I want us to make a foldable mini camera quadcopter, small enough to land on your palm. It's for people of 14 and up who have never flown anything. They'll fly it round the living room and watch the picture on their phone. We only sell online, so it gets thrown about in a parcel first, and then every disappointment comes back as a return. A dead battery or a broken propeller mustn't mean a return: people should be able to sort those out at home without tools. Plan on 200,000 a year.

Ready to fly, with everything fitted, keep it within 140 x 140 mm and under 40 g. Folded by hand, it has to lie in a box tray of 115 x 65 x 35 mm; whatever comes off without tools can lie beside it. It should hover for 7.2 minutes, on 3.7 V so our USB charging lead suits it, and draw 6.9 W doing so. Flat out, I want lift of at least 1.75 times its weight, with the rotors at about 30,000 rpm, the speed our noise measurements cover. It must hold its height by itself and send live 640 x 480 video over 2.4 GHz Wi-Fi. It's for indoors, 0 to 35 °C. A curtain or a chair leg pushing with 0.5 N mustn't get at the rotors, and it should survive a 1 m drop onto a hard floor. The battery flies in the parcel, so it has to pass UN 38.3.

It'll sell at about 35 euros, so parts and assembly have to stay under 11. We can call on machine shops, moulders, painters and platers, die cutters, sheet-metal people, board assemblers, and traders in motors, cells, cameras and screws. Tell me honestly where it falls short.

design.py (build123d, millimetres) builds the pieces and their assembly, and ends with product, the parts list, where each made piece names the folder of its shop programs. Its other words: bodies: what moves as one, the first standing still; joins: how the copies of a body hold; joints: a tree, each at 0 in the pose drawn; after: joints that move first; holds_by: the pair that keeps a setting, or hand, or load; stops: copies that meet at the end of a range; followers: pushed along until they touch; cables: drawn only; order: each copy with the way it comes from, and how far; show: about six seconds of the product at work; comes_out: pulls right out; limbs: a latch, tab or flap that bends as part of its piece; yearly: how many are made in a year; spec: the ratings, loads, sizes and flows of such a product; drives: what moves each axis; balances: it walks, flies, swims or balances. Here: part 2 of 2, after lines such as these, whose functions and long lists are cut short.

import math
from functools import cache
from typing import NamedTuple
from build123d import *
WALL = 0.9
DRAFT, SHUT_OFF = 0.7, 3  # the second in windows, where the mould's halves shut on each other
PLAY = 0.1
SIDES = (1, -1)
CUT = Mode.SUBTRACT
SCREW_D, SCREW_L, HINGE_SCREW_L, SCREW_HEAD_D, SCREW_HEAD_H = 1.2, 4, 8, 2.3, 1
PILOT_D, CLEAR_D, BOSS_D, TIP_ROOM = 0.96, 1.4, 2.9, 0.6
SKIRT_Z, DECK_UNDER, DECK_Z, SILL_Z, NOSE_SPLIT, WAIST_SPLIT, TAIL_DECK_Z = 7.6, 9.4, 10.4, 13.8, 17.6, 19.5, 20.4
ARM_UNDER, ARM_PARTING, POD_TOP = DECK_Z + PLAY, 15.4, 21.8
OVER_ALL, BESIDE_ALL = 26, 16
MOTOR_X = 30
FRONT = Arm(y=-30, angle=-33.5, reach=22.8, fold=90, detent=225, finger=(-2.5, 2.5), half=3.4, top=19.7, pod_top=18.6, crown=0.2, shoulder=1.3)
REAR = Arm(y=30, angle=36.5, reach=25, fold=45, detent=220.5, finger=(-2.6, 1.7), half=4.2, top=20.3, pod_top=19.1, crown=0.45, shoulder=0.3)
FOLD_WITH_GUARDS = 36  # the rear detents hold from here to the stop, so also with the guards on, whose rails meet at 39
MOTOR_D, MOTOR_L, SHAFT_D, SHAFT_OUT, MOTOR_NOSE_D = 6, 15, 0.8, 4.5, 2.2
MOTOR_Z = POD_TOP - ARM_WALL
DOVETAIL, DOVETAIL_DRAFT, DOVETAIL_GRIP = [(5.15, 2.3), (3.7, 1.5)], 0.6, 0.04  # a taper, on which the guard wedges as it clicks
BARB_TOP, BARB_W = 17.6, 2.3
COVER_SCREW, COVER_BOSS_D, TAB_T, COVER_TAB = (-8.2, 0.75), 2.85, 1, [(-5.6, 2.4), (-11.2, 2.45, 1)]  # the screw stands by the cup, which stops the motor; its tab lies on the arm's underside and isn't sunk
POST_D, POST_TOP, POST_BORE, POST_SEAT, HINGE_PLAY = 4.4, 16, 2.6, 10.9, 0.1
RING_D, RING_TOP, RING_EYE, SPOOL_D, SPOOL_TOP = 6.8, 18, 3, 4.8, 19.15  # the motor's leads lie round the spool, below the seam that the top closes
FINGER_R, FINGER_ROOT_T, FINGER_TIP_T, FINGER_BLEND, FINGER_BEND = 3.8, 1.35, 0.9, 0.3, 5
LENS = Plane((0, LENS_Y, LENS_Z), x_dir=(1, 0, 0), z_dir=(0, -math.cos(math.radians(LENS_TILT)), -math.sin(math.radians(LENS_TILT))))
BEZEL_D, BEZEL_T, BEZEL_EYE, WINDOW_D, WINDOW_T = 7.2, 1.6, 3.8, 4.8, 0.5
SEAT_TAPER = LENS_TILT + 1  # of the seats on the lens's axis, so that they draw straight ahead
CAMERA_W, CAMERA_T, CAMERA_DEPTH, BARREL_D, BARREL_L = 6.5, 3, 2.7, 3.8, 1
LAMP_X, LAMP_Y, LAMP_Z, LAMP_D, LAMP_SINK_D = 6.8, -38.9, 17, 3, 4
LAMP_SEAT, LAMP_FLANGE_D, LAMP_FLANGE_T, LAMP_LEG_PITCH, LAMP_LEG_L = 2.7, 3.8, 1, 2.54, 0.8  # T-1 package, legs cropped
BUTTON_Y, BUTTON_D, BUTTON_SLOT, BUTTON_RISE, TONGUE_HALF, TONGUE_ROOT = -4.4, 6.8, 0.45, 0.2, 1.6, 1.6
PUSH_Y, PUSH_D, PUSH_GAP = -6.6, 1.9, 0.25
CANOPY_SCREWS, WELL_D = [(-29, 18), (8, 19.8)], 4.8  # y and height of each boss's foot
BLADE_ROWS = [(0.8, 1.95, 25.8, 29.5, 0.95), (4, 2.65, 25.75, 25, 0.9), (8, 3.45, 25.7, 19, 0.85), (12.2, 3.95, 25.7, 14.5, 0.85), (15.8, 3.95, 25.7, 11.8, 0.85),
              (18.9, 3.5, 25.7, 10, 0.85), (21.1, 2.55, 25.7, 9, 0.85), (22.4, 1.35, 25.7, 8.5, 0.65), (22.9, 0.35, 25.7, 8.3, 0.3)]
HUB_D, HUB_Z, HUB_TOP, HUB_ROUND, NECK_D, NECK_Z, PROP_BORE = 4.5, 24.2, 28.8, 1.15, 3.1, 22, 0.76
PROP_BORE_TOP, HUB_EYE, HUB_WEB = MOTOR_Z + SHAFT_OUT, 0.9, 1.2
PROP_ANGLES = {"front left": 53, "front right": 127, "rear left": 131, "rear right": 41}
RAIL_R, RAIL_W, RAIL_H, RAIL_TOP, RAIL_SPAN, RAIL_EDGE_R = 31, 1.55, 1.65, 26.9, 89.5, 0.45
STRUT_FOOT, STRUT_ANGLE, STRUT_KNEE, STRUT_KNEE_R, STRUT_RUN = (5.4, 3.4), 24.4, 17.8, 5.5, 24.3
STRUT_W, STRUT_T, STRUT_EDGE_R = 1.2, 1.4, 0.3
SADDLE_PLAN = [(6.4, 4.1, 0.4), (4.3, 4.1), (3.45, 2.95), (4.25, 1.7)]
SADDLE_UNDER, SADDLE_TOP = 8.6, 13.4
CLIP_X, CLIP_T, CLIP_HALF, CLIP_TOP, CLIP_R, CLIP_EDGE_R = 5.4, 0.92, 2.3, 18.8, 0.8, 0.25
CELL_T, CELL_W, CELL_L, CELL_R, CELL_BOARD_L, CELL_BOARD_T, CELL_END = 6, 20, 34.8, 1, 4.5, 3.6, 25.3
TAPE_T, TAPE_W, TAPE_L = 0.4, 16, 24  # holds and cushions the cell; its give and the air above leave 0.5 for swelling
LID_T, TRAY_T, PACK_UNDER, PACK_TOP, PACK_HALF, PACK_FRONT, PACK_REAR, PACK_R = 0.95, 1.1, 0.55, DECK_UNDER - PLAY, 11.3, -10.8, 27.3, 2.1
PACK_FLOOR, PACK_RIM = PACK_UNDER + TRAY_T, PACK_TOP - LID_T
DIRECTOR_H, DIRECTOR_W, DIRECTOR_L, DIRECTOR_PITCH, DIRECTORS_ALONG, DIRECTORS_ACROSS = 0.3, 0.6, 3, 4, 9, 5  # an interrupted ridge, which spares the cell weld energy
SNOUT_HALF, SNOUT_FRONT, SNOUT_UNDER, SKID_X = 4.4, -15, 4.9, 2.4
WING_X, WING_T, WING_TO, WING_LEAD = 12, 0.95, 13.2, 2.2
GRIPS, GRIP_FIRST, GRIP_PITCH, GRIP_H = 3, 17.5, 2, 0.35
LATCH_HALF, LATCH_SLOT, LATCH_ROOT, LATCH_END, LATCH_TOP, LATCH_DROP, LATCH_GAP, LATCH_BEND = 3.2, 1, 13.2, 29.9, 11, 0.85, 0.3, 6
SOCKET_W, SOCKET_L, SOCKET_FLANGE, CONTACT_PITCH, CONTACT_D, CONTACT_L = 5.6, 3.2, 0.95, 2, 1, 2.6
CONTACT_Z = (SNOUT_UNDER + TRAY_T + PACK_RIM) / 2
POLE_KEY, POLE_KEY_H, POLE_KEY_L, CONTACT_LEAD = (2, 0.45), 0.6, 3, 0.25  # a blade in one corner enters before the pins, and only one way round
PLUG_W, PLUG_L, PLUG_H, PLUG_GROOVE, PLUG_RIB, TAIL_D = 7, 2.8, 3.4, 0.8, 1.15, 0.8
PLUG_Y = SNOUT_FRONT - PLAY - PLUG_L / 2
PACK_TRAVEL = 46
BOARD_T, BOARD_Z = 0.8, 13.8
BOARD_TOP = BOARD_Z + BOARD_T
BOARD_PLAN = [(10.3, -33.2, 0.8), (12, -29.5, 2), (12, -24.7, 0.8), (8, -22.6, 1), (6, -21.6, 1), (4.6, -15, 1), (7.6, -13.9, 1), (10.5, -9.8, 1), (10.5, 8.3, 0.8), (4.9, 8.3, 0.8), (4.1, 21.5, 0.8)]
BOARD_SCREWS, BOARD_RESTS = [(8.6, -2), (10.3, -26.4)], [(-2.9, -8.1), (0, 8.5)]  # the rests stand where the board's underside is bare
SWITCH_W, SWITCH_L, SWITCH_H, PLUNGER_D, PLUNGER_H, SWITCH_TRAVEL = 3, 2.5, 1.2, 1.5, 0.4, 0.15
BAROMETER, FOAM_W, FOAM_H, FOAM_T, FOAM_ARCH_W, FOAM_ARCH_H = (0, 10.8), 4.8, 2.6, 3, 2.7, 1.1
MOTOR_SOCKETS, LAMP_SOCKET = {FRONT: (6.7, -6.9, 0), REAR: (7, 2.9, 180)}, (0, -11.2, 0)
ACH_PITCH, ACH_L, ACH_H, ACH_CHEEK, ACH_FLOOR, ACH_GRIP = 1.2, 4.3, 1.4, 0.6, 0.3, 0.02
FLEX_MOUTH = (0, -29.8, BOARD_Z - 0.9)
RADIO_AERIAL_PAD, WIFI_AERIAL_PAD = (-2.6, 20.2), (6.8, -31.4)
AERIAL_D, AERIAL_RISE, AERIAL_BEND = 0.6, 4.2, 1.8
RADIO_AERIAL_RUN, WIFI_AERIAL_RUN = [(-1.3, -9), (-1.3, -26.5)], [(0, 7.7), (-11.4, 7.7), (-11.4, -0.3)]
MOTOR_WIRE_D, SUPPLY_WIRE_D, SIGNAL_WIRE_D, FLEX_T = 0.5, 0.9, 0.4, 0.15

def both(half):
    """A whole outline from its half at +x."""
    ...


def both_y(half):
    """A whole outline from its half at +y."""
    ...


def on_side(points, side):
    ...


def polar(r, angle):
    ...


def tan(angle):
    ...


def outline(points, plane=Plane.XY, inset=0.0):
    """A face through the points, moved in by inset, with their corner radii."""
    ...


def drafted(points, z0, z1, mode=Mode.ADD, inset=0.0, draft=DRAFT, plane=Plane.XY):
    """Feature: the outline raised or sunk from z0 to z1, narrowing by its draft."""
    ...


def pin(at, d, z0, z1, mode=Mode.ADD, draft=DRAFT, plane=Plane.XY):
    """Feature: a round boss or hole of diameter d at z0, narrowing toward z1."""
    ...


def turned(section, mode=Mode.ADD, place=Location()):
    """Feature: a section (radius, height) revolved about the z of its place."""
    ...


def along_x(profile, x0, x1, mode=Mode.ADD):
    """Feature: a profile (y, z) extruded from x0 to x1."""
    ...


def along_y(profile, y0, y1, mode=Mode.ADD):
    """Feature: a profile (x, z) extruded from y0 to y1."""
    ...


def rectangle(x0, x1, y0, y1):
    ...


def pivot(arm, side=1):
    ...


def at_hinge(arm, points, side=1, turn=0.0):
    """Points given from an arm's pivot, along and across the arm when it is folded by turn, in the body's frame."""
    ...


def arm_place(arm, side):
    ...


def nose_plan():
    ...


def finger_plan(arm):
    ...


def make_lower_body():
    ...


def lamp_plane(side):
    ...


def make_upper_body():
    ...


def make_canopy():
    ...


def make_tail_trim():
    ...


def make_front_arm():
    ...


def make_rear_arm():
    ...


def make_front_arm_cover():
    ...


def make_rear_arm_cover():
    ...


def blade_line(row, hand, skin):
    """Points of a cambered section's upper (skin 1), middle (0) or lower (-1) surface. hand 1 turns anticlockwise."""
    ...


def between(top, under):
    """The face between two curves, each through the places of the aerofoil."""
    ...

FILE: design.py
def make_propeller(hand):
    with BuildPart() as blade:
        loft([between(blade_line(row, hand, 1), blade_line(row, hand, -1)) for row in BLADE_ROWS])
    with BuildPart() as propeller:
        turned([(0, NECK_Z), (NECK_D / 2 - 0.05, NECK_Z), (NECK_D / 2, HUB_Z), (HUB_D / 2, HUB_Z), (HUB_D / 2 - 0.05, HUB_TOP, HUB_ROUND), (0, HUB_TOP)])
        with PolarLocations(0, 2):
            add(blade.part)
        pin((0, 0), HUB_EYE, HUB_TOP, PROP_BORE_TOP + HUB_WEB, CUT, draft=1)
        # Bore for the 0.8 motor shaft, with a lead-in and a floor to stop on
        turned([(0, NECK_Z), (PROP_BORE / 2 + 0.25, NECK_Z), (PROP_BORE / 2, NECK_Z + 0.3), (PROP_BORE / 2, PROP_BORE_TOP), (0, PROP_BORE_TOP)], CUT)
    return propeller.part


def make_propeller_cw():
    return make_propeller(-1)


def make_propeller_ccw():
    return make_propeller(1)


def clip_window():
    return rectangle(-BARB_W / 2 - PLAY, BARB_W / 2 + PLAY, SADDLE_TOP + 0.1, BARB_TOP + PLAY)


def dovetail_socket(mode, grown=0.0):
    """Feature: the saddle's socket, which has the taper of the pod's dovetail and is a little tighter."""
    inset = (ARM_UNDER - SADDLE_TOP) * tan(DOVETAIL_DRAFT) + DOVETAIL_GRIP - grown
    return drafted(both_y(DOVETAIL), SADDLE_TOP, SADDLE_UNDER, mode, inset, DOVETAIL_DRAFT)


def make_guard():
    under, foot = RAIL_TOP - RAIL_H, SADDLE_TOP - STRUT_T
    slope = math.atan2(under - foot, STRUT_RUN - STRUT_KNEE)
    across, knee = STRUT_T / math.sin(slope) / 2, STRUT_T * math.tan(slope / 2)
    rise = 0.5 / math.tan(slope)
    profile = [(-0.4, SADDLE_TOP), (STRUT_KNEE + across - knee, SADDLE_TOP, STRUT_KNEE_R - STRUT_T), (STRUT_RUN - across + rise, under + 0.5), (STRUT_RUN + across - 0.4, under + 0.5),
               (STRUT_RUN + across - 0.4, under - 0.4 * math.tan(slope), 1), (STRUT_KNEE + across, foot, STRUT_KNEE_R), (2, foot, 1.2), (0.6, foot - 1.2), (-0.4, foot - 1.2)]
    with BuildPart() as strut:
        extrude(outline(profile, Plane.XZ), STRUT_W / 2, both=True)
        fillet([e for e in strut.edges() if abs(e.center().Y) > STRUT_W / 4 and e.center().X > 0.5 and e.center().Z < under + 0.4], STRUT_EDGE_R)
    with BuildPart() as clip:
        along_x(both([(CLIP_HALF, SADDLE_TOP - 0.6), (CLIP_HALF - 0.1, CLIP_TOP, CLIP_R)]), CLIP_X - 1, CLIP_X + 2)
        along_y([(CLIP_X, SADDLE_TOP - 0.6), (CLIP_X + CLIP_T + 0.03, SADDLE_TOP - 0.6), (CLIP_X + CLIP_T - 0.03, CLIP_TOP), (CLIP_X + 0.3, CLIP_TOP), (CLIP_X + 0.06, CLIP_TOP - 0.5)], -3, 3, Mode.INTERSECT)
        fillet([e for e in clip.faces().sort_by(Axis.X)[-1].edges() if e.center().Z > SADDLE_TOP], CLIP_EDGE_R)
    with BuildPart() as guard:
        with BuildSketch(Plane.XZ.rotated((0, 0, -RAIL_SPAN / 2))):
            with Locations((RAIL_R, RAIL_TOP - RAIL_H / 2)):
                RectangleRounded(RAIL_W, RAIL_H, RAIL_EDGE_R)
        revolve(axis=Axis.Z, revolution_arc=RAIL_SPAN)
        fillet([e for f in guard.faces().sort_by(Axis.Y)[:: len(guard.faces()) - 1] for e in f.edges()], RAIL_EDGE_R - 0.1)
        with Locations(*(Location((STRUT_FOOT[0], way * STRUT_FOOT[1], 0), (0, 0, way * STRUT_ANGLE)) for way in SIDES)):
            add(strut.part)
        # Saddle that wedges on the pod's dovetail, and the clip that snaps over its barb
        drafted(both_y(SADDLE_PLAN), SADDLE_TOP, SADDLE_UNDER)
        dovetail_socket(CUT)
        add(clip.part)
        along_x(clip_window(), CLIP_X - 1, CLIP_X + 2, CUT)
    return guard.part


def make_lens_bezel():
    r, eye = BEZEL_D / 2, BEZEL_EYE / 2
    with BuildPart() as bezel:
        turned([(r - BEZEL_T * tan(SEAT_TAPER), -BEZEL_T), (r, 0), (r - 0.02, 0.15), (r - 0.5, 0.15), (r - 0.6, -0.05), (r - 1.05, -0.05), (r - 1.15, -0.25), (eye + 0.2, -0.25), (eye, -0.4), (eye, WINDOW_T - BEZEL_T + 0.05), (WINDOW_D / 2 + 0.15, WINDOW_T - BEZEL_T + 0.05), (WINDOW_D / 2 + 0.17, -BEZEL_T)])
    return bezel.part


def make_lens_window():
    with BuildPart() as window:
        Cylinder(WINDOW_D / 2, WINDOW_T, align=(Align.CENTER, Align.CENTER, Align.MIN))
    return window.part


def pack_plan():
    return both([(SNOUT_HALF, SNOUT_FRONT, 0.6), (SNOUT_HALF, PACK_FRONT), (PACK_HALF, PACK_FRONT, 1), (PACK_HALF, PACK_REAR, 1)])


def socket_notch():
    return rectangle(-SOCKET_W / 2 - PLAY, SOCKET_W / 2 + PLAY, SNOUT_FRONT - 1, SNOUT_FRONT + 1.5)


def wing_plan():
    return both([(PACK_HALF - 0.3, PACK_FRONT + 1), (WING_X, PACK_FRONT + 1 + WING_LEAD), (WING_X, WING_TO), (PACK_HALF - 0.3, WING_TO + 1)])


def tray_shape(inset, mode):
    """Feature: the tray's outside, or its room inside a wall of inset."""
    with BuildPart() as shape:
        drafted(both([(PACK_HALF, PACK_FRONT, 1), (PACK_HALF, PACK_REAR, 1)]), PACK_RIM, PACK_UNDER + inset, inset=inset)
        along_y(both([(PACK_HALF - inset - 0.05, PACK_UNDER + inset, PACK_R - inset), (PACK_HALF - inset + 0.3, PACK_RIM + 2)]), PACK_FRONT - 1, PACK_REAR + 1, Mode.INTERSECT)
        drafted(both([(SNOUT_HALF, SNOUT_FRONT, 0.6), (SNOUT_HALF, PACK_FRONT + 2.5)]), PACK_RIM, SNOUT_UNDER + inset, inset=inset)
    return add(shape.part, mode=mode)


def socket_clock(play):
    """The plan of the block under one corner of the socket's flange, which lets it into the tray one way up."""
    return rectangle(-SNOUT_HALF + 0.4, -SOCKET_W / 2 - play, SNOUT_FRONT + TRAY_T - 0.2, SNOUT_FRONT + TRAY_T + SOCKET_FLANGE + 0.3)


def make_battery_tray():
    rib, floor = SNOUT_FRONT + TRAY_T + SOCKET_FLANGE + PLAY, SNOUT_UNDER + TRAY_T
    side, front, rear = PACK_HALF - TRAY_T / 2, PACK_FRONT + TRAY_T / 2, PACK_REAR - TRAY_T / 2
    with BuildPart() as director:  # one length of the ridge that melts into the lid when that is welded on
        drafted(rectangle(-DIRECTOR_W / 2, DIRECTOR_W / 2, -DIRECTOR_L / 2, DIRECTOR_L / 2), PACK_RIM, PACK_RIM + DIRECTOR_H, draft=43)
    with BuildPart() as tray:
        # Wings that run on the bay's lips from the first, with a lead-in below and beside
        drafted(wing_plan(), PACK_RIM, PACK_RIM - WING_T)
        along_x([(PACK_FRONT + 1, PACK_RIM), (PACK_FRONT + 2 + WING_LEAD, PACK_RIM - WING_T), (PACK_FRONT + 1, PACK_RIM - WING_T)], -BESIDE_ALL, BESIDE_ALL, CUT)
        tray_shape(0, Mode.ADD)
        for k in range(GRIPS):
            y = GRIP_FIRST + k * GRIP_PITCH
            drafted(both([(PACK_HALF - 0.3, y - 0.7), (PACK_HALF + GRIP_H, y - 0.25), (PACK_HALF + GRIP_H, y + 0.25), (PACK_HALF - 0.3, y + 0.7)]), PACK_RIM, PACK_UNDER + PACK_R)
        tray_shape(TRAY_T, CUT)
        with Locations(*both([(side, (front + rear) / 2)])), GridLocations(0, DIRECTOR_PITCH, 1, DIRECTORS_ALONG):
            add(director.part)
        with Locations((0, rear)), GridLocations(DIRECTOR_PITCH, 0, DIRECTORS_ACROSS, 1):
            add(director.part, rotation=(0, 0, 90))
        with Locations(*both([((side + SNOUT_HALF) / 2, front)])):
            add(director.part, rotation=(0, 0, 90))
        with Locations(*both([(SNOUT_HALF - TRAY_T / 2, (SNOUT_FRONT + front) / 2)])):
            add(director.part)
        drafted(socket_notch(), floor, PACK_TOP, CUT, draft=-DRAFT)
        for way in SIDES:  # ribs behind the socket's flange
            drafted(on_side(rectangle(SOCKET_W / 2 + PLAY, SNOUT_HALF - 0.4, rib, rib + WALL), way), floor - 0.2, PACK_RIM, draft=0)
        drafted(socket_clock(PLAY), floor - 0.2, CONTACT_Z - 0.5, draft=0)
    return tray.part


def make_battery_lid():
    inner = PACK_HALF - TRAY_T - PLAY
    with BuildPart() as lid:
        drafted(pack_plan(), PACK_RIM, PACK_TOP)
        drafted(wing_plan(), PACK_RIM, PACK_TOP)
        # Tongues that locate it in the tray for welding: over the protection board and behind the cell, clear of the pouch
        for side in SIDES:
            drafted(on_side(rectangle(inner - LID_T, inner, PACK_FRONT + TRAY_T + PLAY, CELL_END - CELL_L + CELL_BOARD_L - 1), side), PACK_RIM, PACK_RIM - 0.5)
        drafted(rectangle(-inner, inner, CELL_END + 2 * PLAY, PACK_REAR - TRAY_T - PLAY), PACK_RIM, PACK_RIM - 0.5)
    return lid.part


def tape_plan():
    return rectangle(-TAPE_W / 2, TAPE_W / 2, -TAPE_L / 2, TAPE_L / 2)


def make_cell_tape():
    with BuildPart() as tape:
        extrude(outline(tape_plan()), TAPE_T, dir=(0, 0, 1))
    return tape.part


def make_flight_board():
    with BuildPart() as board:
        extrude(outline(both(BOARD_PLAN)), BOARD_T, dir=(0, 0, 1))
        with Locations(*both(BOARD_SCREWS)):
            Hole(CLEAR_D / 2)
        with Locations(*both([(CONTACT_PITCH / 2, PLUG_Y)])):
            Hole(TAIL_D / 2 + PLAY)
    return board.part


def foam_plan():
    """An arch that stands over the barometer and keeps the rotors' draught off it."""
    return both([(FOAM_ARCH_W / 2, FOAM_ARCH_H), (FOAM_ARCH_W / 2, 0), (FOAM_W / 2, 0), (FOAM_W / 2, FOAM_H)])


def make_barometer_foam():
    with BuildPart() as foam:
        extrude(outline(foam_plan()), FOAM_T, dir=(0, 0, 1))
    return foam.part


def make_motor_can():
    with BuildPart() as can:
        with Locations((0, 0, -MOTOR_L / 2)):
            Cylinder(MOTOR_D / 2, MOTOR_L)
        fillet(can.edges().group_by(Axis.Z)[-1], 0.4)
        with Locations((0, 0, 0.2)):
            Cylinder(MOTOR_NOSE_D / 2, 0.6)
        with Locations((0, 0, -MOTOR_L)):
            Cylinder(MOTOR_D / 2 - 0.5, 0.8, mode=CUT)  # the brush cap lies inside the rim
        with Locations((0, 0, 0.5)):
            Hole(SHAFT_D / 2 + 0.03, MOTOR_L - 1.5)
    return can.part


def make_motor_shaft():
    with BuildPart() as shaft:
        with Locations((0, 0, SHAFT_OUT)):
            Cylinder(SHAFT_D / 2, SHAFT_OUT + MOTOR_L - 3, align=(Align.CENTER, Align.CENTER, Align.MAX))
        chamfer(shaft.edges().group_by(Axis.Z)[-1], 0.1)
    return shaft.part


def make_tapping_screw(length):
    with BuildPart() as screw:
        turned([(0, -length), (0.1, -length), (SCREW_D / 2, 0.96 - length), (SCREW_D / 2, 0), (SCREW_HEAD_D / 2, 0), (SCREW_HEAD_D / 2, 0.55), (0.75, SCREW_HEAD_H), (0, SCREW_HEAD_H)])
        with Locations((0, 0, SCREW_HEAD_H)):
            for turn in (0, 90):
                Box(1.2, 0.3, 1.1, rotation=(0, 0, turn), mode=CUT)
    return screw.part


def make_screw():
    return make_tapping_screw(SCREW_L)


def make_hinge_screw():
    return make_tapping_screw(HINGE_SCREW_L)


def make_lamp():
    r, back = LAMP_D / 2, -LAMP_SEAT - LAMP_FLANGE_T
    with BuildPart() as lamp:
        turned([(0, 0), (r - 0.75, 0), (r - 0.65, -0.12), (r - 0.55, 0), (r - 0.3, 0, 0.15), (r - 0.3, -0.35), (r, -0.35, 0.15), (r, -LAMP_SEAT), (LAMP_FLANGE_D / 2, -LAMP_SEAT), (LAMP_FLANGE_D / 2, back), (0, back)])
        for side in SIDES:
            pin((side * LAMP_LEG_PITCH / 2, 0), 0.5, back, back - LAMP_LEG_L, draft=0)
    return lamp.part


def make_camera():
    with BuildPart() as camera:
        Box(CAMERA_W, CAMERA_W, CAMERA_T, align=(Align.CENTER, Align.CENTER, Align.MAX))
        turned([(0, 0), (BARREL_D / 2, 0), (BARREL_D / 2, BARREL_L), (1.3, BARREL_L), (0.8, BARREL_L - 0.5), (0, BARREL_L - 0.2)])
    return camera.part


def make_cell():
    pouch = CELL_L - CELL_BOARD_L
    with BuildPart() as cell:
        Box(CELL_W, pouch, CELL_T, align=(Align.CENTER, Align.MAX, Align.MIN))
        fillet(cell.edges().filter_by(Axis.Y), CELL_R)
        fillet(cell.faces().sort_by(Axis.Y)[-1].edges(), CELL_R / 2)
        with Locations((0, -pouch, CELL_T / 2)):  # the protection board under its tape
            Box(CELL_W - 1.5, CELL_BOARD_L, CELL_BOARD_T, align=(Align.CENTER, Align.MAX, Align.CENTER))
    return cell.part


def contacts(section, mode):
    """Feature: the two battery contacts, from a section (radius, y)."""
    for side in SIDES:
        turned(section, mode, Pos(side * CONTACT_PITCH / 2, 0, 0) * Rot(-90, 0, 0))


def make_battery_socket():
    high, r, (x, z) = PACK_RIM - SNOUT_UNDER - TRAY_T, CONTACT_D / 2, POLE_KEY
    with BuildPart() as socket:
        Box(SOCKET_W, SOCKET_L, high, align=(Align.CENTER, Align.MIN, Align.CENTER))
        with Locations((0, TRAY_T + PLAY / 2, 0)):
            Box(2 * (SNOUT_HALF - TRAY_T - PLAY), SOCKET_FLANGE, high, align=(Align.CENTER, Align.MIN, Align.CENTER))
        contacts([(0, 0), (r + CONTACT_LEAD, 0), (r, CONTACT_LEAD), (r, CONTACT_L + PLAY), (0, CONTACT_L + PLAY)], CUT)
        along_y(rectangle(x - PLAY, SOCKET_W / 2 + PLAY, z - PLAY, high), 0, POLE_KEY_L, CUT)
        drafted([(px, py - SNOUT_FRONT) for px, py in socket_clock(0)], -high, PLAY - 0.5, CUT, draft=0)
    return socket.part


def make_battery_plug():
    """A right-angle header that hangs from the board by its two tails."""
    r, face, board, (x, z) = CONTACT_D / 2, PLUG_L / 2, BOARD_Z - CONTACT_Z, POLE_KEY
    with BuildPart() as plug:
        Box(PLUG_W, PLUG_L, PLUG_H)
        with Locations(*both([(PLUG_W / 2, 0)])):
            Box(2 * PLUG_GROOVE, PLUG_RIB + PLAY, PLUG_H, mode=CUT)
        chamfer([e for e in plug.edges().group_by(Axis.Z)[0].filter_by(Axis.X) if abs(e.center().Y) < face - PLAY], 0.3)
        Box(2 * CONTACT_PITCH, CONTACT_PITCH, board, align=(Align.CENTER, Align.CENTER, Align.MIN))
        contacts([(0, 0), (r, 0), (r, face + CONTACT_L - 2 * CONTACT_LEAD), (r - CONTACT_LEAD, face + CONTACT_L), (0, face + CONTACT_L)], Mode.ADD)
        along_y(rectangle(x, SOCKET_W / 2, z, z + POLE_KEY_H), face, face + POLE_KEY_L)
        chamfer(plug.faces().sort_by(Axis.Y)[-1].edges(), 0.2)
        for side in SIDES:
            pin((side * CONTACT_PITCH / 2, 0), TAIL_D, board, board + BOARD_T + 0.4, draft=0)
    return plug.part


def ach_plug_plan(ways):
    """A lead plug, with a key at one corner; its leads leave toward -y."""
    half = (ways + 0.5) * ACH_PITCH / 2
    return [(-half, ACH_CHEEK - ACH_L / 2), (half, ACH_CHEEK - ACH_L / 2), (half, 0.7), (half - 0.7, 1.4), (-half, 1.4)]


def make_lead_socket(ways):
    with BuildPart() as socket:
        Box((ways + 0.5) * ACH_PITCH + 2 * ACH_CHEEK, ACH_L, ACH_H, align=(Align.CENTER, Align.CENTER, Align.MIN))
        drafted(ach_plug_plan(ways), ACH_FLOOR, ACH_H, CUT, draft=0)
        with Locations((0, -ACH_L / 2, ACH_H)), GridLocations(ACH_PITCH, 0, ways, 1):
            Box(MOTOR_WIRE_D + 2 * PLAY, 3 * ACH_CHEEK, ACH_H + ACH_FLOOR, mode=CUT)
    return socket.part


def make_lead_plug(ways):
    with BuildPart() as plug:
        drafted(ach_plug_plan(ways), ACH_FLOOR, ACH_H, inset=-ACH_GRIP, draft=0)
        chamfer(plug.edges().group_by(Axis.Z)[0], 0.15)
    return plug.part


def make_motor_socket():
    return make_lead_socket(2)


def make_motor_plug():
    return make_lead_plug(2)


def make_lamp_socket():
    return make_lead_socket(4)


def make_lamp_plug():
    return make_lead_plug(4)


def make_power_switch():
    with BuildPart() as switch:
        Box(SWITCH_W, SWITCH_L, SWITCH_H, align=(Align.CENTER, Align.CENTER, Align.MIN))
        pin((0, 0), PLUNGER_D + PLAY, SWITCH_H, SWITCH_H - PLUNGER_H - SWITCH_TRAVEL, CUT, draft=0)
    return switch.part


def make_switch_plunger():
    with BuildPart() as plunger:
        pin((0, 0), PLUNGER_D, SWITCH_H - PLUNGER_H, SWITCH_H + PLUNGER_H, draft=0)
    return plunger.part


def make_aerial(run):
    """A quarter wave at 2.4 GHz: it rises from its pad and lies above the board, along the corners of run."""
    with BuildPart() as aerial:
        with BuildLine() as path:
            FilletPolyline((0, 0, 0), (0, 0, AERIAL_RISE), *((x, y, AERIAL_RISE) for x, y in run), radius=AERIAL_BEND)
        with BuildSketch():
            Circle(AERIAL_D / 2)
        sweep(path=path.line)
    return aerial.part


def make_radio_aerial():
    return make_aerial(RADIO_AERIAL_RUN)


def make_wifi_aerial():
    return make_aerial(WIFI_AERIAL_RUN)


# Each pod: its name, arm, side, and the hand of its propeller
PODS = [("front left", FRONT, 1, -1), ("front right", FRONT, -1, 1), ("rear left", REAR, 1, 1), ("rear right", REAR, -1, -1)]
UPWARD = Rot(180, 0, 0)  # of a screw that is driven from below


def motor_places(hand):
    return [arm_place(arm, side) * Pos(0, 0, MOTOR_Z) for _, arm, side, way in PODS if way == hand]


def socket_place(socket, side=1):
    x, y, turn = socket
    return Location((side * x, y, BOARD_TOP), (0, 0, turn))


def propeller_places(hand):
    return [Location((side * MOTOR_X, arm.y, 0), (0, 0, PROP_ANGLES[name])) for name, arm, side, way in PODS if way == hand]


if __name__ == "__main__":
    front_arm, rear_arm, front_cover, rear_cover, guard = make_front_arm(), make_rear_arm(), make_front_arm_cover(), make_rear_arm_cover(), make_guard()
    cw, ccw, can, shaft = make_propeller_cw(), make_propeller_ccw(), make_motor_can(), make_motor_shaft()
    lamp, motor_socket, motor_plug, screw, hinge_screw = make_lamp(), make_motor_socket(), make_motor_plug(), make_screw(), make_hinge_screw()
    assembly = Compound(children=[
        Location() * make_lower_body(),  # Lower body-1
        Location() * make_upper_body(),  # Upper body-1
        Location() * make_canopy(),  # Canopy-1
        Location() * make_tail_trim(),  # Tail trim-1
        *[arm_place(FRONT, side) * front_arm for side in SIDES],  # Front arm
        *[arm_place(REAR, side) * rear_arm for side in SIDES],  # Rear arm
        *[arm_place(FRONT, side) * front_cover for side in SIDES],  # Front arm cover
        *[arm_place(REAR, side) * rear_cover for side in SIDES],  # Rear arm cover
        *[arm_place(arm, side) * guard for _, arm, side, _ in PODS],  # Guard
        *[place * can for place in motor_places(-1)],  # Motor can CW
        *[place * can for place in motor_places(1)],  # Motor can CCW
        *[place * shaft for place in motor_places(-1)],  # Motor shaft CW
        *[place * shaft for place in motor_places(1)],  # Motor shaft CCW
        *[place * cw for place in propeller_places(-1)],  # Propeller CW
        *[place * ccw for place in propeller_places(1)],  # Propeller CCW
        LENS.location * make_lens_bezel(),  # Lens bezel-1
        LENS.location * Pos(0, 0, -BEZEL_T) * make_lens_window(),  # Lens window-1
        LENS.location * Pos(0, 0, -CAMERA_DEPTH) * make_camera(),  # Camera-1
        *[lamp_plane(side).location * lamp for side in SIDES],  # Lamp
        Location() * make_battery_tray(),  # Battery tray-1
        Location() * make_battery_lid(),  # Battery lid-1
        Pos(0, CELL_END - (CELL_L - CELL_BOARD_L) / 2, PACK_FLOOR) * make_cell_tape(),  # Cell tape-1
        Pos(0, CELL_END, PACK_FLOOR + TAPE_T) * make_cell(),  # Cell-1
        Pos(0, SNOUT_FRONT, CONTACT_Z) * make_battery_socket(),  # Battery socket-1
        Pos(0, PLUG_Y, CONTACT_Z) * make_battery_plug(),  # Battery plug-1
        Pos(0, 0, BOARD_Z) * make_flight_board(),  # Flight board-1
        Pos(0, PUSH_Y, BOARD_TOP) * make_power_switch(),  # Power switch-1
        Pos(0, PUSH_Y, BOARD_TOP) * make_switch_plunger(),  # Switch plunger-1
        Pos(*BAROMETER, BOARD_TOP) * Rot(90, 0, 0) * Pos(0, 0, -FOAM_T / 2) * make_barometer_foam(),  # Barometer foam-1
        Pos(*RADIO_AERIAL_PAD, BOARD_TOP) * make_radio_aerial(),  # Radio aerial-1
        Pos(*WIFI_AERIAL_PAD, BOARD_TOP) * make_wifi_aerial(),  # Wifi aerial-1
        *[socket_place(MOTOR_SOCKETS[arm], side) * motor_socket for _, arm, side, _ in PODS],  # Motor socket
        *[socket_place(MOTOR_SOCKETS[arm], side) * motor_plug for _, arm, side, _ in PODS],  # Motor plug
        socket_place(LAMP_SOCKET) * make_lamp_socket(),  # Lamp socket-1
        socket_place(LAMP_SOCKET) * make_lamp_plug(),  # Lamp plug-1
        *[arm_place(arm, side) * Pos(*COVER_SCREW, ARM_UNDER - TAB_T) * UPWARD * screw for _, arm, side, _ in PODS],  # Screw
        *[Pos(*at, BOARD_TOP) * screw for at in both(BOARD_SCREWS)],  # Screw
        *[Pos(0, y, z - WALL) * UPWARD * screw for y, z in CANOPY_SCREWS],  # Screw
        *[Pos(*pivot(arm, side), POST_SEAT) * UPWARD * hinge_screw for _, arm, side, _ in PODS],  # Hinge screw
    ])


UP, DOWN, FORWARD, REARWARD = [0, 0, 1], [0, 0, -1], [0, -1, 0], [0, 1, 0]
BLACK, GLOSS_BLACK = "#333335 plastic", "#1c1c1e plastic"
MOTORS = {hand: f"coreless motor 6 x 15, shaft 0.8, 3.7 V, 55000 rpm free, 1.2 ohm, {way}" for hand, way in (("CW", "clockwise"), ("CCW", "anticlockwise"))}
SWITCH = "tactile switch 3 x 2.5 x 1.6, surface mount, 1.5 N"
ARMS, COVERS = ([f"{end} {kind}-{n}" for end in ("Front", "Rear") for n in (1, 2)] for kind in ("arm", "arm cover"))
PROPELLERS, CANS, SHAFTS = ([f"{kind} {copy}" for copy in ("CW-1", "CCW-1", "CCW-2", "CW-2")] for kind in ("Propeller", "Motor can", "Motor shaft"))
SOCKETS, PLUGS = ([*(f"Motor {half}-{n}" for n in range(1, 5)), f"Lamp {half}-1"] for half in ("socket", "plug"))
PACKED_BLADES = (50, 7)  # the rear propellers are turned by so much, clear of each other and of the folded front guards
BUTTON_Z, BUTTON_BEND = 23.7, 2.8  # the bend that works the switch; the tongue gives further where the tolerances ask it
BUTTON_BOX = [[-BUTTON_D / 2 - PLAY, BUTTON_Y - BUTTON_D / 2 - PLAY, BOARD_TOP], [BUTTON_D / 2 + PLAY, TONGUE_ROOT, OVER_ALL]]
SHOW = [
    {"move": {"button": BUTTON_BEND}, "seconds": 0.2}, {"move": {"button": 0}, "light": True, "seconds": 0.2},
    {"move": {f"{name} rotor": 720 for name, *_ in PODS}, "seconds": 1},
    {"move": {f"{name} rotor": 3600 for name, *_ in PODS}, "seconds": 2, "steady": True},
    {"move": {"rear left rotor": 3600 + PACKED_BLADES[0], "rear right rotor": 3600 + PACKED_BLADES[1]}, "seconds": 0.3},
    {"move": {"rear left fold": FOLD_WITH_GUARDS, "rear right fold": FOLD_WITH_GUARDS}, "seconds": 0.5},
    {"move": {"front left fold": FRONT.fold, "front right fold": FRONT.fold}, "seconds": 0.8},
    {"move": {"front left fold": 0, "front right fold": 0}, "seconds": 0.7},
    {"move": {"rear left fold": 0, "rear right fold": 0}, "seconds": 0.5},
]


def made(name, material, finish, **more):
    return {name: {"folder": name.lower().replace(" ", "_"), "material": material, "finish": finish, **more}}


def screws(first, count):
    return [f"Screw-{n}" for n in range(first, first + count)]


def put(copies, way, travel):
    return {"put": copies, "from": list(way), "travel": travel}

def detent(name, arm, side):
    """A finger of the lower body, which the hinge ring bends outward."""
    xs, ys = zip(*at_hinge(arm, finger_plan(arm) + nose_plan(), side, arm.detent))
    root, out = (Vector(p) for p in at_hinge(arm, [(FINGER_R + FINGER_ROOT_T / 2, 0), (FINGER_R + FINGER_ROOT_T / 2 + 1, 0)], side, arm.detent))
    return {"name": f"{name} detent", "of": "Lower body-1", "box": [[min(xs) - PLAY / 2, min(ys) - PLAY / 2, DECK_Z + PLAY], [max(xs) + PLAY / 2, max(ys) + PLAY / 2, RING_TOP + PLAY]],
            "at": [root.X, root.Y, DECK_Z], "axis": list(Vector(UP).cross(out - root)), "range": [0, FINGER_BEND]}


def plug_mouth(socket, side, across):
    """Where a lead enters its plug, and its heading there."""
    place = socket_place(socket, side)
    return list((place * Pos(across, ACH_CHEEK - ACH_L / 2, (ACH_FLOOR + ACH_H) / 2 + PLAY / 2)).position), list(Plane(place).y_dir)


def motor_lead(name, arm, side, k, colour):
    """From the brush cap down, up the pod's rib, along the channel, up the ramp, round the spool on the side it folds to, and to its plug."""
    body, place = f"{name} arm", arm_place(arm, side)
    in_arm = lambda p, way: [body, list((place * Pos(*p)).position), list(Vector(way).rotate(Axis.Z, place.orientation.Z))]
    across, stack = (k - 0.5) * 0.6, (0.5 - k) * 0.54
    high, cap, r = (RING_TOP + SPOOL_TOP) / 2 + stack, MOTOR_Z - MOTOR_L + 0.4, (SPOOL_D + MOTOR_WIRE_D) / 2 + 0.05
    round_spool = lambda angle: [[*at_hinge(arm, [polar(r, angle)], side)[0], high], [*on_side([polar(1, arm.angle + angle + 90)], side)[0], 0]]
    clear = [((8.7, -15, high), (-1, 0, 0)), ((6.9, -13.2, high - 0.7), (0, 1, -0.5))] if arm is FRONT else [((7.1, 10, high), FORWARD)]
    return {"d": MOTOR_WIRE_D, "finish": f"{colour} plastic", "through": [
        in_arm((0.3, across, cap), DOWN), in_arm((-1.7, across, cap - 2), (-1, 0, 0)), in_arm((-3.7, across, cap), UP),
        in_arm((-3.7, across, 10.6), UP), in_arm((-5.7, across / 2 - 0.6, 12.7 + stack), (-1, -0.2, 0.2)),
        in_arm((COVER_SCREW[0], -1.02, 13.4 + stack), (-1, 0, 0.3)), in_arm((7 - arm.reach, -side * 0.9, 16.2 + stack), (-1, 0, 0.25)),
        in_arm((3.5 - arm.reach, side * (across - 0.2), 17.55), (-0.7, side * 0.5, 0.6)), [body, *round_spool(45)], ["frame", *round_spool(120 if arm is FRONT else 145)],
        *(["frame", *map(list, on_side(spot, side))] for spot in clear), ["frame", *plug_mouth(MOTOR_SOCKETS[arm], side, (k - 0.5) * ACH_PITCH)]]}


def lamp_lead(side, k):
    """From a lamp's leg to the lamps' plug, long enough to be plugged in while the top is held above the body."""
    leg = (side * (LAMP_X + (k - 0.5) * LAMP_LEG_PITCH), LAMP_Y + LAMP_SEAT + LAMP_FLANGE_T + LAMP_LEG_L, LAMP_Z)
    x = side * (k + 0.5) * ACH_PITCH
    return [(leg, REARWARD), ((leg[0], -29, LAMP_Z), REARWARD), ((x + side * 2.2, -23.5, LAMP_Z), (-side, 1, 0)), ((x, -18.5, LAMP_Z + 0.8), REARWARD), plug_mouth(LAMP_SOCKET, 1, x)]


def pack_lead(side):
    """From the protection board to the socket, in a bow that takes what the tape lets the cell move."""
    top = PACK_FLOOR + TAPE_T + (CELL_T + CELL_BOARD_T + SUPPLY_WIRE_D) / 2 + 0.05
    return [((side * 6, CELL_END - CELL_L + 2.5, top), (-side, 0, 0)), ((side * CONTACT_PITCH / 2, SNOUT_FRONT + SOCKET_L, CONTACT_Z), FORWARD)]


def flex_loop():
    """From the camera's back to its socket, by a hairpin in the keel that lets the board be lifted."""
    back, (_, y, z), r, turn = LENS.from_local_coords((0, -CAMERA_W / 4, -CAMERA_DEPTH - CAMERA_T)), FLEX_MOUTH, 0.8, -22
    low, high = back.Z + 0.3, z - 2 * r
    bends = [(turn, low, REARWARD), (turn + (high - low) / 2, (high + low) / 2, UP), (turn, high, FORWARD), (y, high, FORWARD), (y - r, z - r, UP), (y, z, REARWARD)]
    return [(back, -LENS.z_dir), *(((0, along, height), heading) for along, height, heading in bends)]


def lead(d, colour, *through, body="frame"):
    return {"d": d, "finish": f"{colour} plastic", "through": [[body, list(p), list(way)] for p, way in through]}


# Rails: the cell gives 3.7 V, 1.9 A in the hover and 4.9 A at full throttle, through socket and plug to the board. Its protection board reads the thermistor.
#   Motors: 1.1 A each; plus from that rail, minus through its own MOSFET and 30 mohm shunt, by two leads in the arm and a keyed plug.
#     A blocked motor would take 2.9 A: the controller reads each shunt at every pulse, ends the pulse at 1.5 A and stops all four after 0.2 s.
#   3.0 V, 40 mA, from a linear regulator: controller, inertial sensor, barometer, receiver and power switch, all on the board.
#   3.3 V, 250 mA, from a step-down converter: Wi-Fi processor, camera, and the two lamps, by four leads and a keyed plug.
#     It drops 25 mV on a low cell, and the controller eases the throttle to keep the cell's rail over 3.1 V, so the processor keeps its 3.0 V.
#   2.8 V, 30 mA and 1.2 V, 50 mA, from that rail: the camera, by its flex. It sends JPEG frames over eight data lines.
# The controller flashes the lamps for pairing, calibration and a low cell, and tells the phone over the serial line to the Wi-Fi processor.
# There is no main switch: the button wakes and stops the controller, and the MOSFETs and the converter are held off while it sleeps.
# The pack is charged outside the craft, by a USB lead with the same keyed plug
CABLES = [
    *[motor_lead(name, arm, side, k, colour) for name, arm, side, hand in PODS for k, colour in enumerate(("red", "blue") if hand < 0 else ("white", "black"))],
    *[lead(SUPPLY_WIRE_D, colour, *pack_lead(side), body="pack") for side, colour in zip(SIDES, ("black", "red"))],
    *[lead(SIGNAL_WIRE_D, colour, *lamp_lead(side, k)) for side in SIDES for k, colour in enumerate(("red", "black"))],
    lead(FLEX_T, "amber", *flex_loop()),
]

product = {
    "name": "Foldable mini camera quadcopter",
    "yearly": 200000,
    "pieces": {
        **made("Lower body", "ABS", BLACK), **made("Upper body", "ABS", BLACK), **made("Canopy", "ABS", "#e02a32 plastic"), **made("Tail trim", "ABS", "silver paint"),
        **made("Front arm", "ABS", BLACK), **made("Rear arm", "ABS", BLACK), **made("Front arm cover", "ABS", BLACK), **made("Rear arm cover", "ABS", BLACK),
        **made("Guard", "PP", BLACK), **made("Propeller CW", "PP", GLOSS_BLACK), **made("Propeller CCW", "PP", GLOSS_BLACK),
        **made("Lens bezel", "ABS", "chrome"), **made("Lens window", "PC", "clear"),
        **made("Battery tray", "ABS", BLACK), **made("Battery lid", "ABS", BLACK), **made("Cell tape", "foam", "dark grey foam"),
        **made("Flight board", "FR4", "green"), **made("Barometer foam", "foam", "dark grey foam"),
        **{f"Motor can {hand}": {"bought": motor, "material": "steel, nickel plated", "finish": "nickel", "grams": 1.6} for hand, motor in MOTORS.items()},
        **{f"Motor shaft {hand}": {"bought": motor, "material": "stainless steel", "finish": "steel", "grams": 0.087} for hand, motor in MOTORS.items()},
        "Cell": {"bought": "lithium polymer pouch cell 602033, 3.7 V, 0.28 Ah, 25C, with protection board and thermistor", "material": "foil pouch, lithium polymer", "finish": "silver foil", "grams": 7.3},
        "Battery socket": {"bought": "battery socket, keyed, 2 poles, 2 mm pitch, 9 A", "material": "nylon, plated brass", "finish": "white plastic", "grams": 0.1},
        "Battery plug": {"bought": "battery plug, keyed, right angle for board mounting, 2 poles, 2 mm pitch, 9 A", "material": "nylon, plated brass", "finish": "white plastic", "grams": 0.2},
        "Camera": {"bought": "camera module OV2640 with JPEG encoder, 6.5 x 6.5 mm, 2.8 V, on a 24-way flex", "material": "plastic, glass", "finish": GLOSS_BLACK, "grams": 0.3},
        "Lamp": {"bought": "white LED 3 mm, flat top, 3 V 10 mA, on leads", "material": "epoxy", "finish": "clear", "grams": 0.06},
        "Power switch": {"bought": SWITCH, "material": "plastic, steel", "finish": "steel", "grams": 0.02},
        "Switch plunger": {"bought": SWITCH, "material": "plastic", "finish": GLOSS_BLACK, "grams": 0.003},
        "Radio aerial": {"bought": "wire aerial 2.4 GHz, 30 mm", "material": "copper wire in pvc", "finish": "white plastic", "grams": 0.03},
        "Wifi aerial": {"bought": "wire aerial 2.4 GHz, 29 mm", "material": "copper wire in pvc", "finish": "grey plastic", "grams": 0.03},
        **{f"{use} {half}": {"bought": f"JST ACH {kind}, {ways} poles, 1.2 mm pitch, 1.5 A", "material": "nylon, plated brass", "finish": "white plastic", "grams": 0.01 * ways}
           for use, ways in (("Motor", 2), ("Lamp", 4)) for half, kind in (("socket", "header, surface mount"), ("plug", "housing, crimped on its leads"))},
        "Screw": {"bought": "TAPPING 1.2x4"}, "Hinge screw": {"bought": "TAPPING 1.2x8"},
    },
    "bodies": {
        "frame": ["Lower body-1"],
        **{f"{name} arm": [ARMS[k], COVERS[k], f"Guard-{k + 1}", CANS[k], f"Screw-{k + 1}"] for k, (name, *_) in enumerate(PODS)},
        **{f"{name} propeller": [PROPELLERS[k], SHAFTS[k]] for k, (name, *_) in enumerate(PODS)},
        "pack": ["Battery tray-1", "Battery lid-1", "Cell tape-1", "Cell-1", "Battery socket-1"],
        "plunger": ["Switch plunger-1"],
    },
    "joins": [
        *[join for k in range(4) for join in ([CANS[k], ARMS[k], "press"], [CANS[k], COVERS[k], "press"], [PROPELLERS[k], SHAFTS[k], "press"], [f"Guard-{k + 1}", ARMS[k], "snap"])],
        *[join for socket, plug in zip(SOCKETS, PLUGS) for join in ([socket, "Flight board-1", "solder"], [plug, socket, "press"])],
        ["Tail trim-1", "Upper body-1", "glue"], ["Lamp-1", "Upper body-1", "glue"], ["Lamp-2", "Upper body-1", "glue"],
        ["Lens bezel-1", "Lower body-1", "glue"], ["Camera-1", "Lower body-1", "glue"], ["Battery plug-1", "Flight board-1", "solder"],
        ["Battery lid-1", "Battery tray-1", "weld"],  # ultrasonically
        ["Cell tape-1", "Battery tray-1", "glue"], ["Cell-1", "Cell tape-1", "glue"],  # by its two self-adhesive faces
        ["Power switch-1", "Flight board-1", "solder"],
        ["Barometer foam-1", "Flight board-1", "glue"],
        ["Radio aerial-1", "Flight board-1", "solder"], ["Wifi aerial-1", "Flight board-1", "solder"],
    ],
    "joints": [
        *[{"name": f"{name} fold", "type": "hinge", "on": "frame", "moves": f"{name} arm", "at": [*pivot(arm, side), ARM_PARTING], "axis": [0, 0, side], "range": [0, arm.fold],
           "holds_by": [f"{name} detent", ARMS[k]], **({"after": {f"{PODS[k + 2][0]} fold": FOLD_WITH_GUARDS, f"{PODS[k + 2][0]} rotor": PACKED_BLADES[k]}} if arm is FRONT else {})} for k, (name, arm, side, _) in enumerate(PODS)],
        *[{"name": f"{name} rotor", "type": "hinge", "on": f"{name} arm", "moves": f"{name} propeller", "at": [side * MOTOR_X, arm.y, MOTOR_Z], "axis": [0, 0, hand]} for name, arm, side, hand in PODS],
        {"name": "battery", "type": "slide", "on": "frame", "moves": "pack", "at": [0, 0, CONTACT_Z], "axis": REARWARD, "range": [0, PACK_TRAVEL], "comes_out": True,
         "after": {"latch": LATCH_BEND}, "holds_by": ["latch", "Battery lid-1"]},
        {"name": "switch", "type": "slide", "on": "frame", "moves": "plunger", "at": [0, PUSH_Y, BOARD_TOP + SWITCH_H], "axis": DOWN, "range": [0, SWITCH_TRAVEL], "holds_by": ["Power switch-1", "Switch plunger-1"]},
    ],
    "limbs": [
        *[detent(name, arm, side) for name, arm, side, _ in PODS],
        {"name": "latch", "of": "Lower body-1", "box": [[-LATCH_HALF - PLAY, LATCH_ROOT, PACK_TOP - LATCH_DROP - PLAY], [LATCH_HALF + PLAY, LATCH_END + PLAY, LATCH_TOP + PLAY]],
         "at": [0, LATCH_ROOT, (LATCH_TOP + DECK_UNDER) / 2], "axis": [1, 0, 0], "range": [0, LATCH_BEND]},
        {"name": "button", "of": "Canopy-1", "box": BUTTON_BOX, "at": [0, TONGUE_ROOT, BUTTON_Z], "axis": [1, 0, 0], "range": [0, BUTTON_BEND]},
    ],
    "followers": [
        *[{"joint": f"{name} detent", "between": [f"{name} detent", ARMS[k]], "toward": -1} for k, (name, *_) in enumerate(PODS)],
        {"joint": "switch", "between": ["Switch plunger-1", "button"], "toward": -1},
    ],
    "stops": [{"joint": f"{name} fold", "at": at, "between": [ARMS[k], "Lower body-1"]} for k, (name, arm, *_) in enumerate(PODS) for at in (0, arm.fold)],
    # Direct drive, 0.63 mN m an ampere. Hover: 20,800 rpm, 0.34 mN m, 0.6 A, 7.3 min on 85 % of the cell. Full throttle: 29,000 rpm, 0.65 mN m, 1.1 A, lifting 1.94 times the weight.
    # The peak is the torque at the controller's limit of 1.5 A
    "drives": [{"joint": f"{name} rotor", "by": [CANS[k], SHAFTS[k]], "rated": 0.00065, "peak": 0.0009, "speed": 180000} for k, (name, *_) in enumerate(PODS)],
    "balances": True,
    "cables": CABLES,
    "order": [
        *[{"group": f"{name} arm", "steps": [{"put": [ARMS[k]]}, put([CANS[k], SHAFTS[k]], DOWN, 20), put([COVERS[k]], DOWN, 8), put(screws(k + 1, 1), DOWN, 6)]} for k, (name, *_) in enumerate(PODS)],
        {"group": "flight board", "steps": [{"put": ["Flight board-1"]}, put(["Power switch-1", "Switch plunger-1"], UP, 5), put(SOCKETS, UP, 5), put(["Battery plug-1"], DOWN, 5),
                                            put(["Radio aerial-1", "Wifi aerial-1"], UP, 5), put(["Barometer foam-1"], UP, 5)]},
        {"group": "top", "steps": [{"put": ["Upper body-1"]}, {"put": ["Lamp-1", "Lamp-2"], "path": [[0, 3, 0], [0, 0, -10]]}, put(["Tail trim-1"], UP, 8), put(["Canopy-1"], UP, 12), put(screws(9, 2), DOWN, 10)]},
        {"group": "pack", "steps": [{"put": ["Battery tray-1"]}, put(["Cell tape-1"], UP, 8), put(["Cell-1"], UP, 8), put(["Battery socket-1"], UP, 6), put(["Battery lid-1"], UP, 5)]},
        {"put": ["Lower body-1"]},
        put(["Lens window-1"], LENS.z_dir, 8), put(["Lens bezel-1"], LENS.z_dir, 8),
        {"put": ["Camera-1"], "path": [list(LENS.z_dir * -1.4), [0, 0, 16]]},
        # The camera's flex is plugged in before the board goes down, and the lamps' plug before the top does; nothing is soldered inside the shell
        put(["@flight board"], UP, 16), put(screws(5, 4), UP, 10),
        *[put([f"@{name} arm"], UP, 22) for name, *_ in PODS],
        put(PLUGS, UP, 8),
        put(["@top"], UP, 14), put([f"Hinge screw-{n}" for n in range(1, 5)], DOWN, 16),
        put(["@pack"], REARWARD, PACK_TRAVEL),
        put([f"Guard-{n}" for n in range(1, 5)], DOWN, 28), put(PROPELLERS, UP, 8),
    ],
    "show": SHOW,
    "spec": {"grams": 32, "size": [124, 122, 29], "volts": 3.7, "watts": 7.2, "run_hours": 0.12, "rpm": 30000},
}
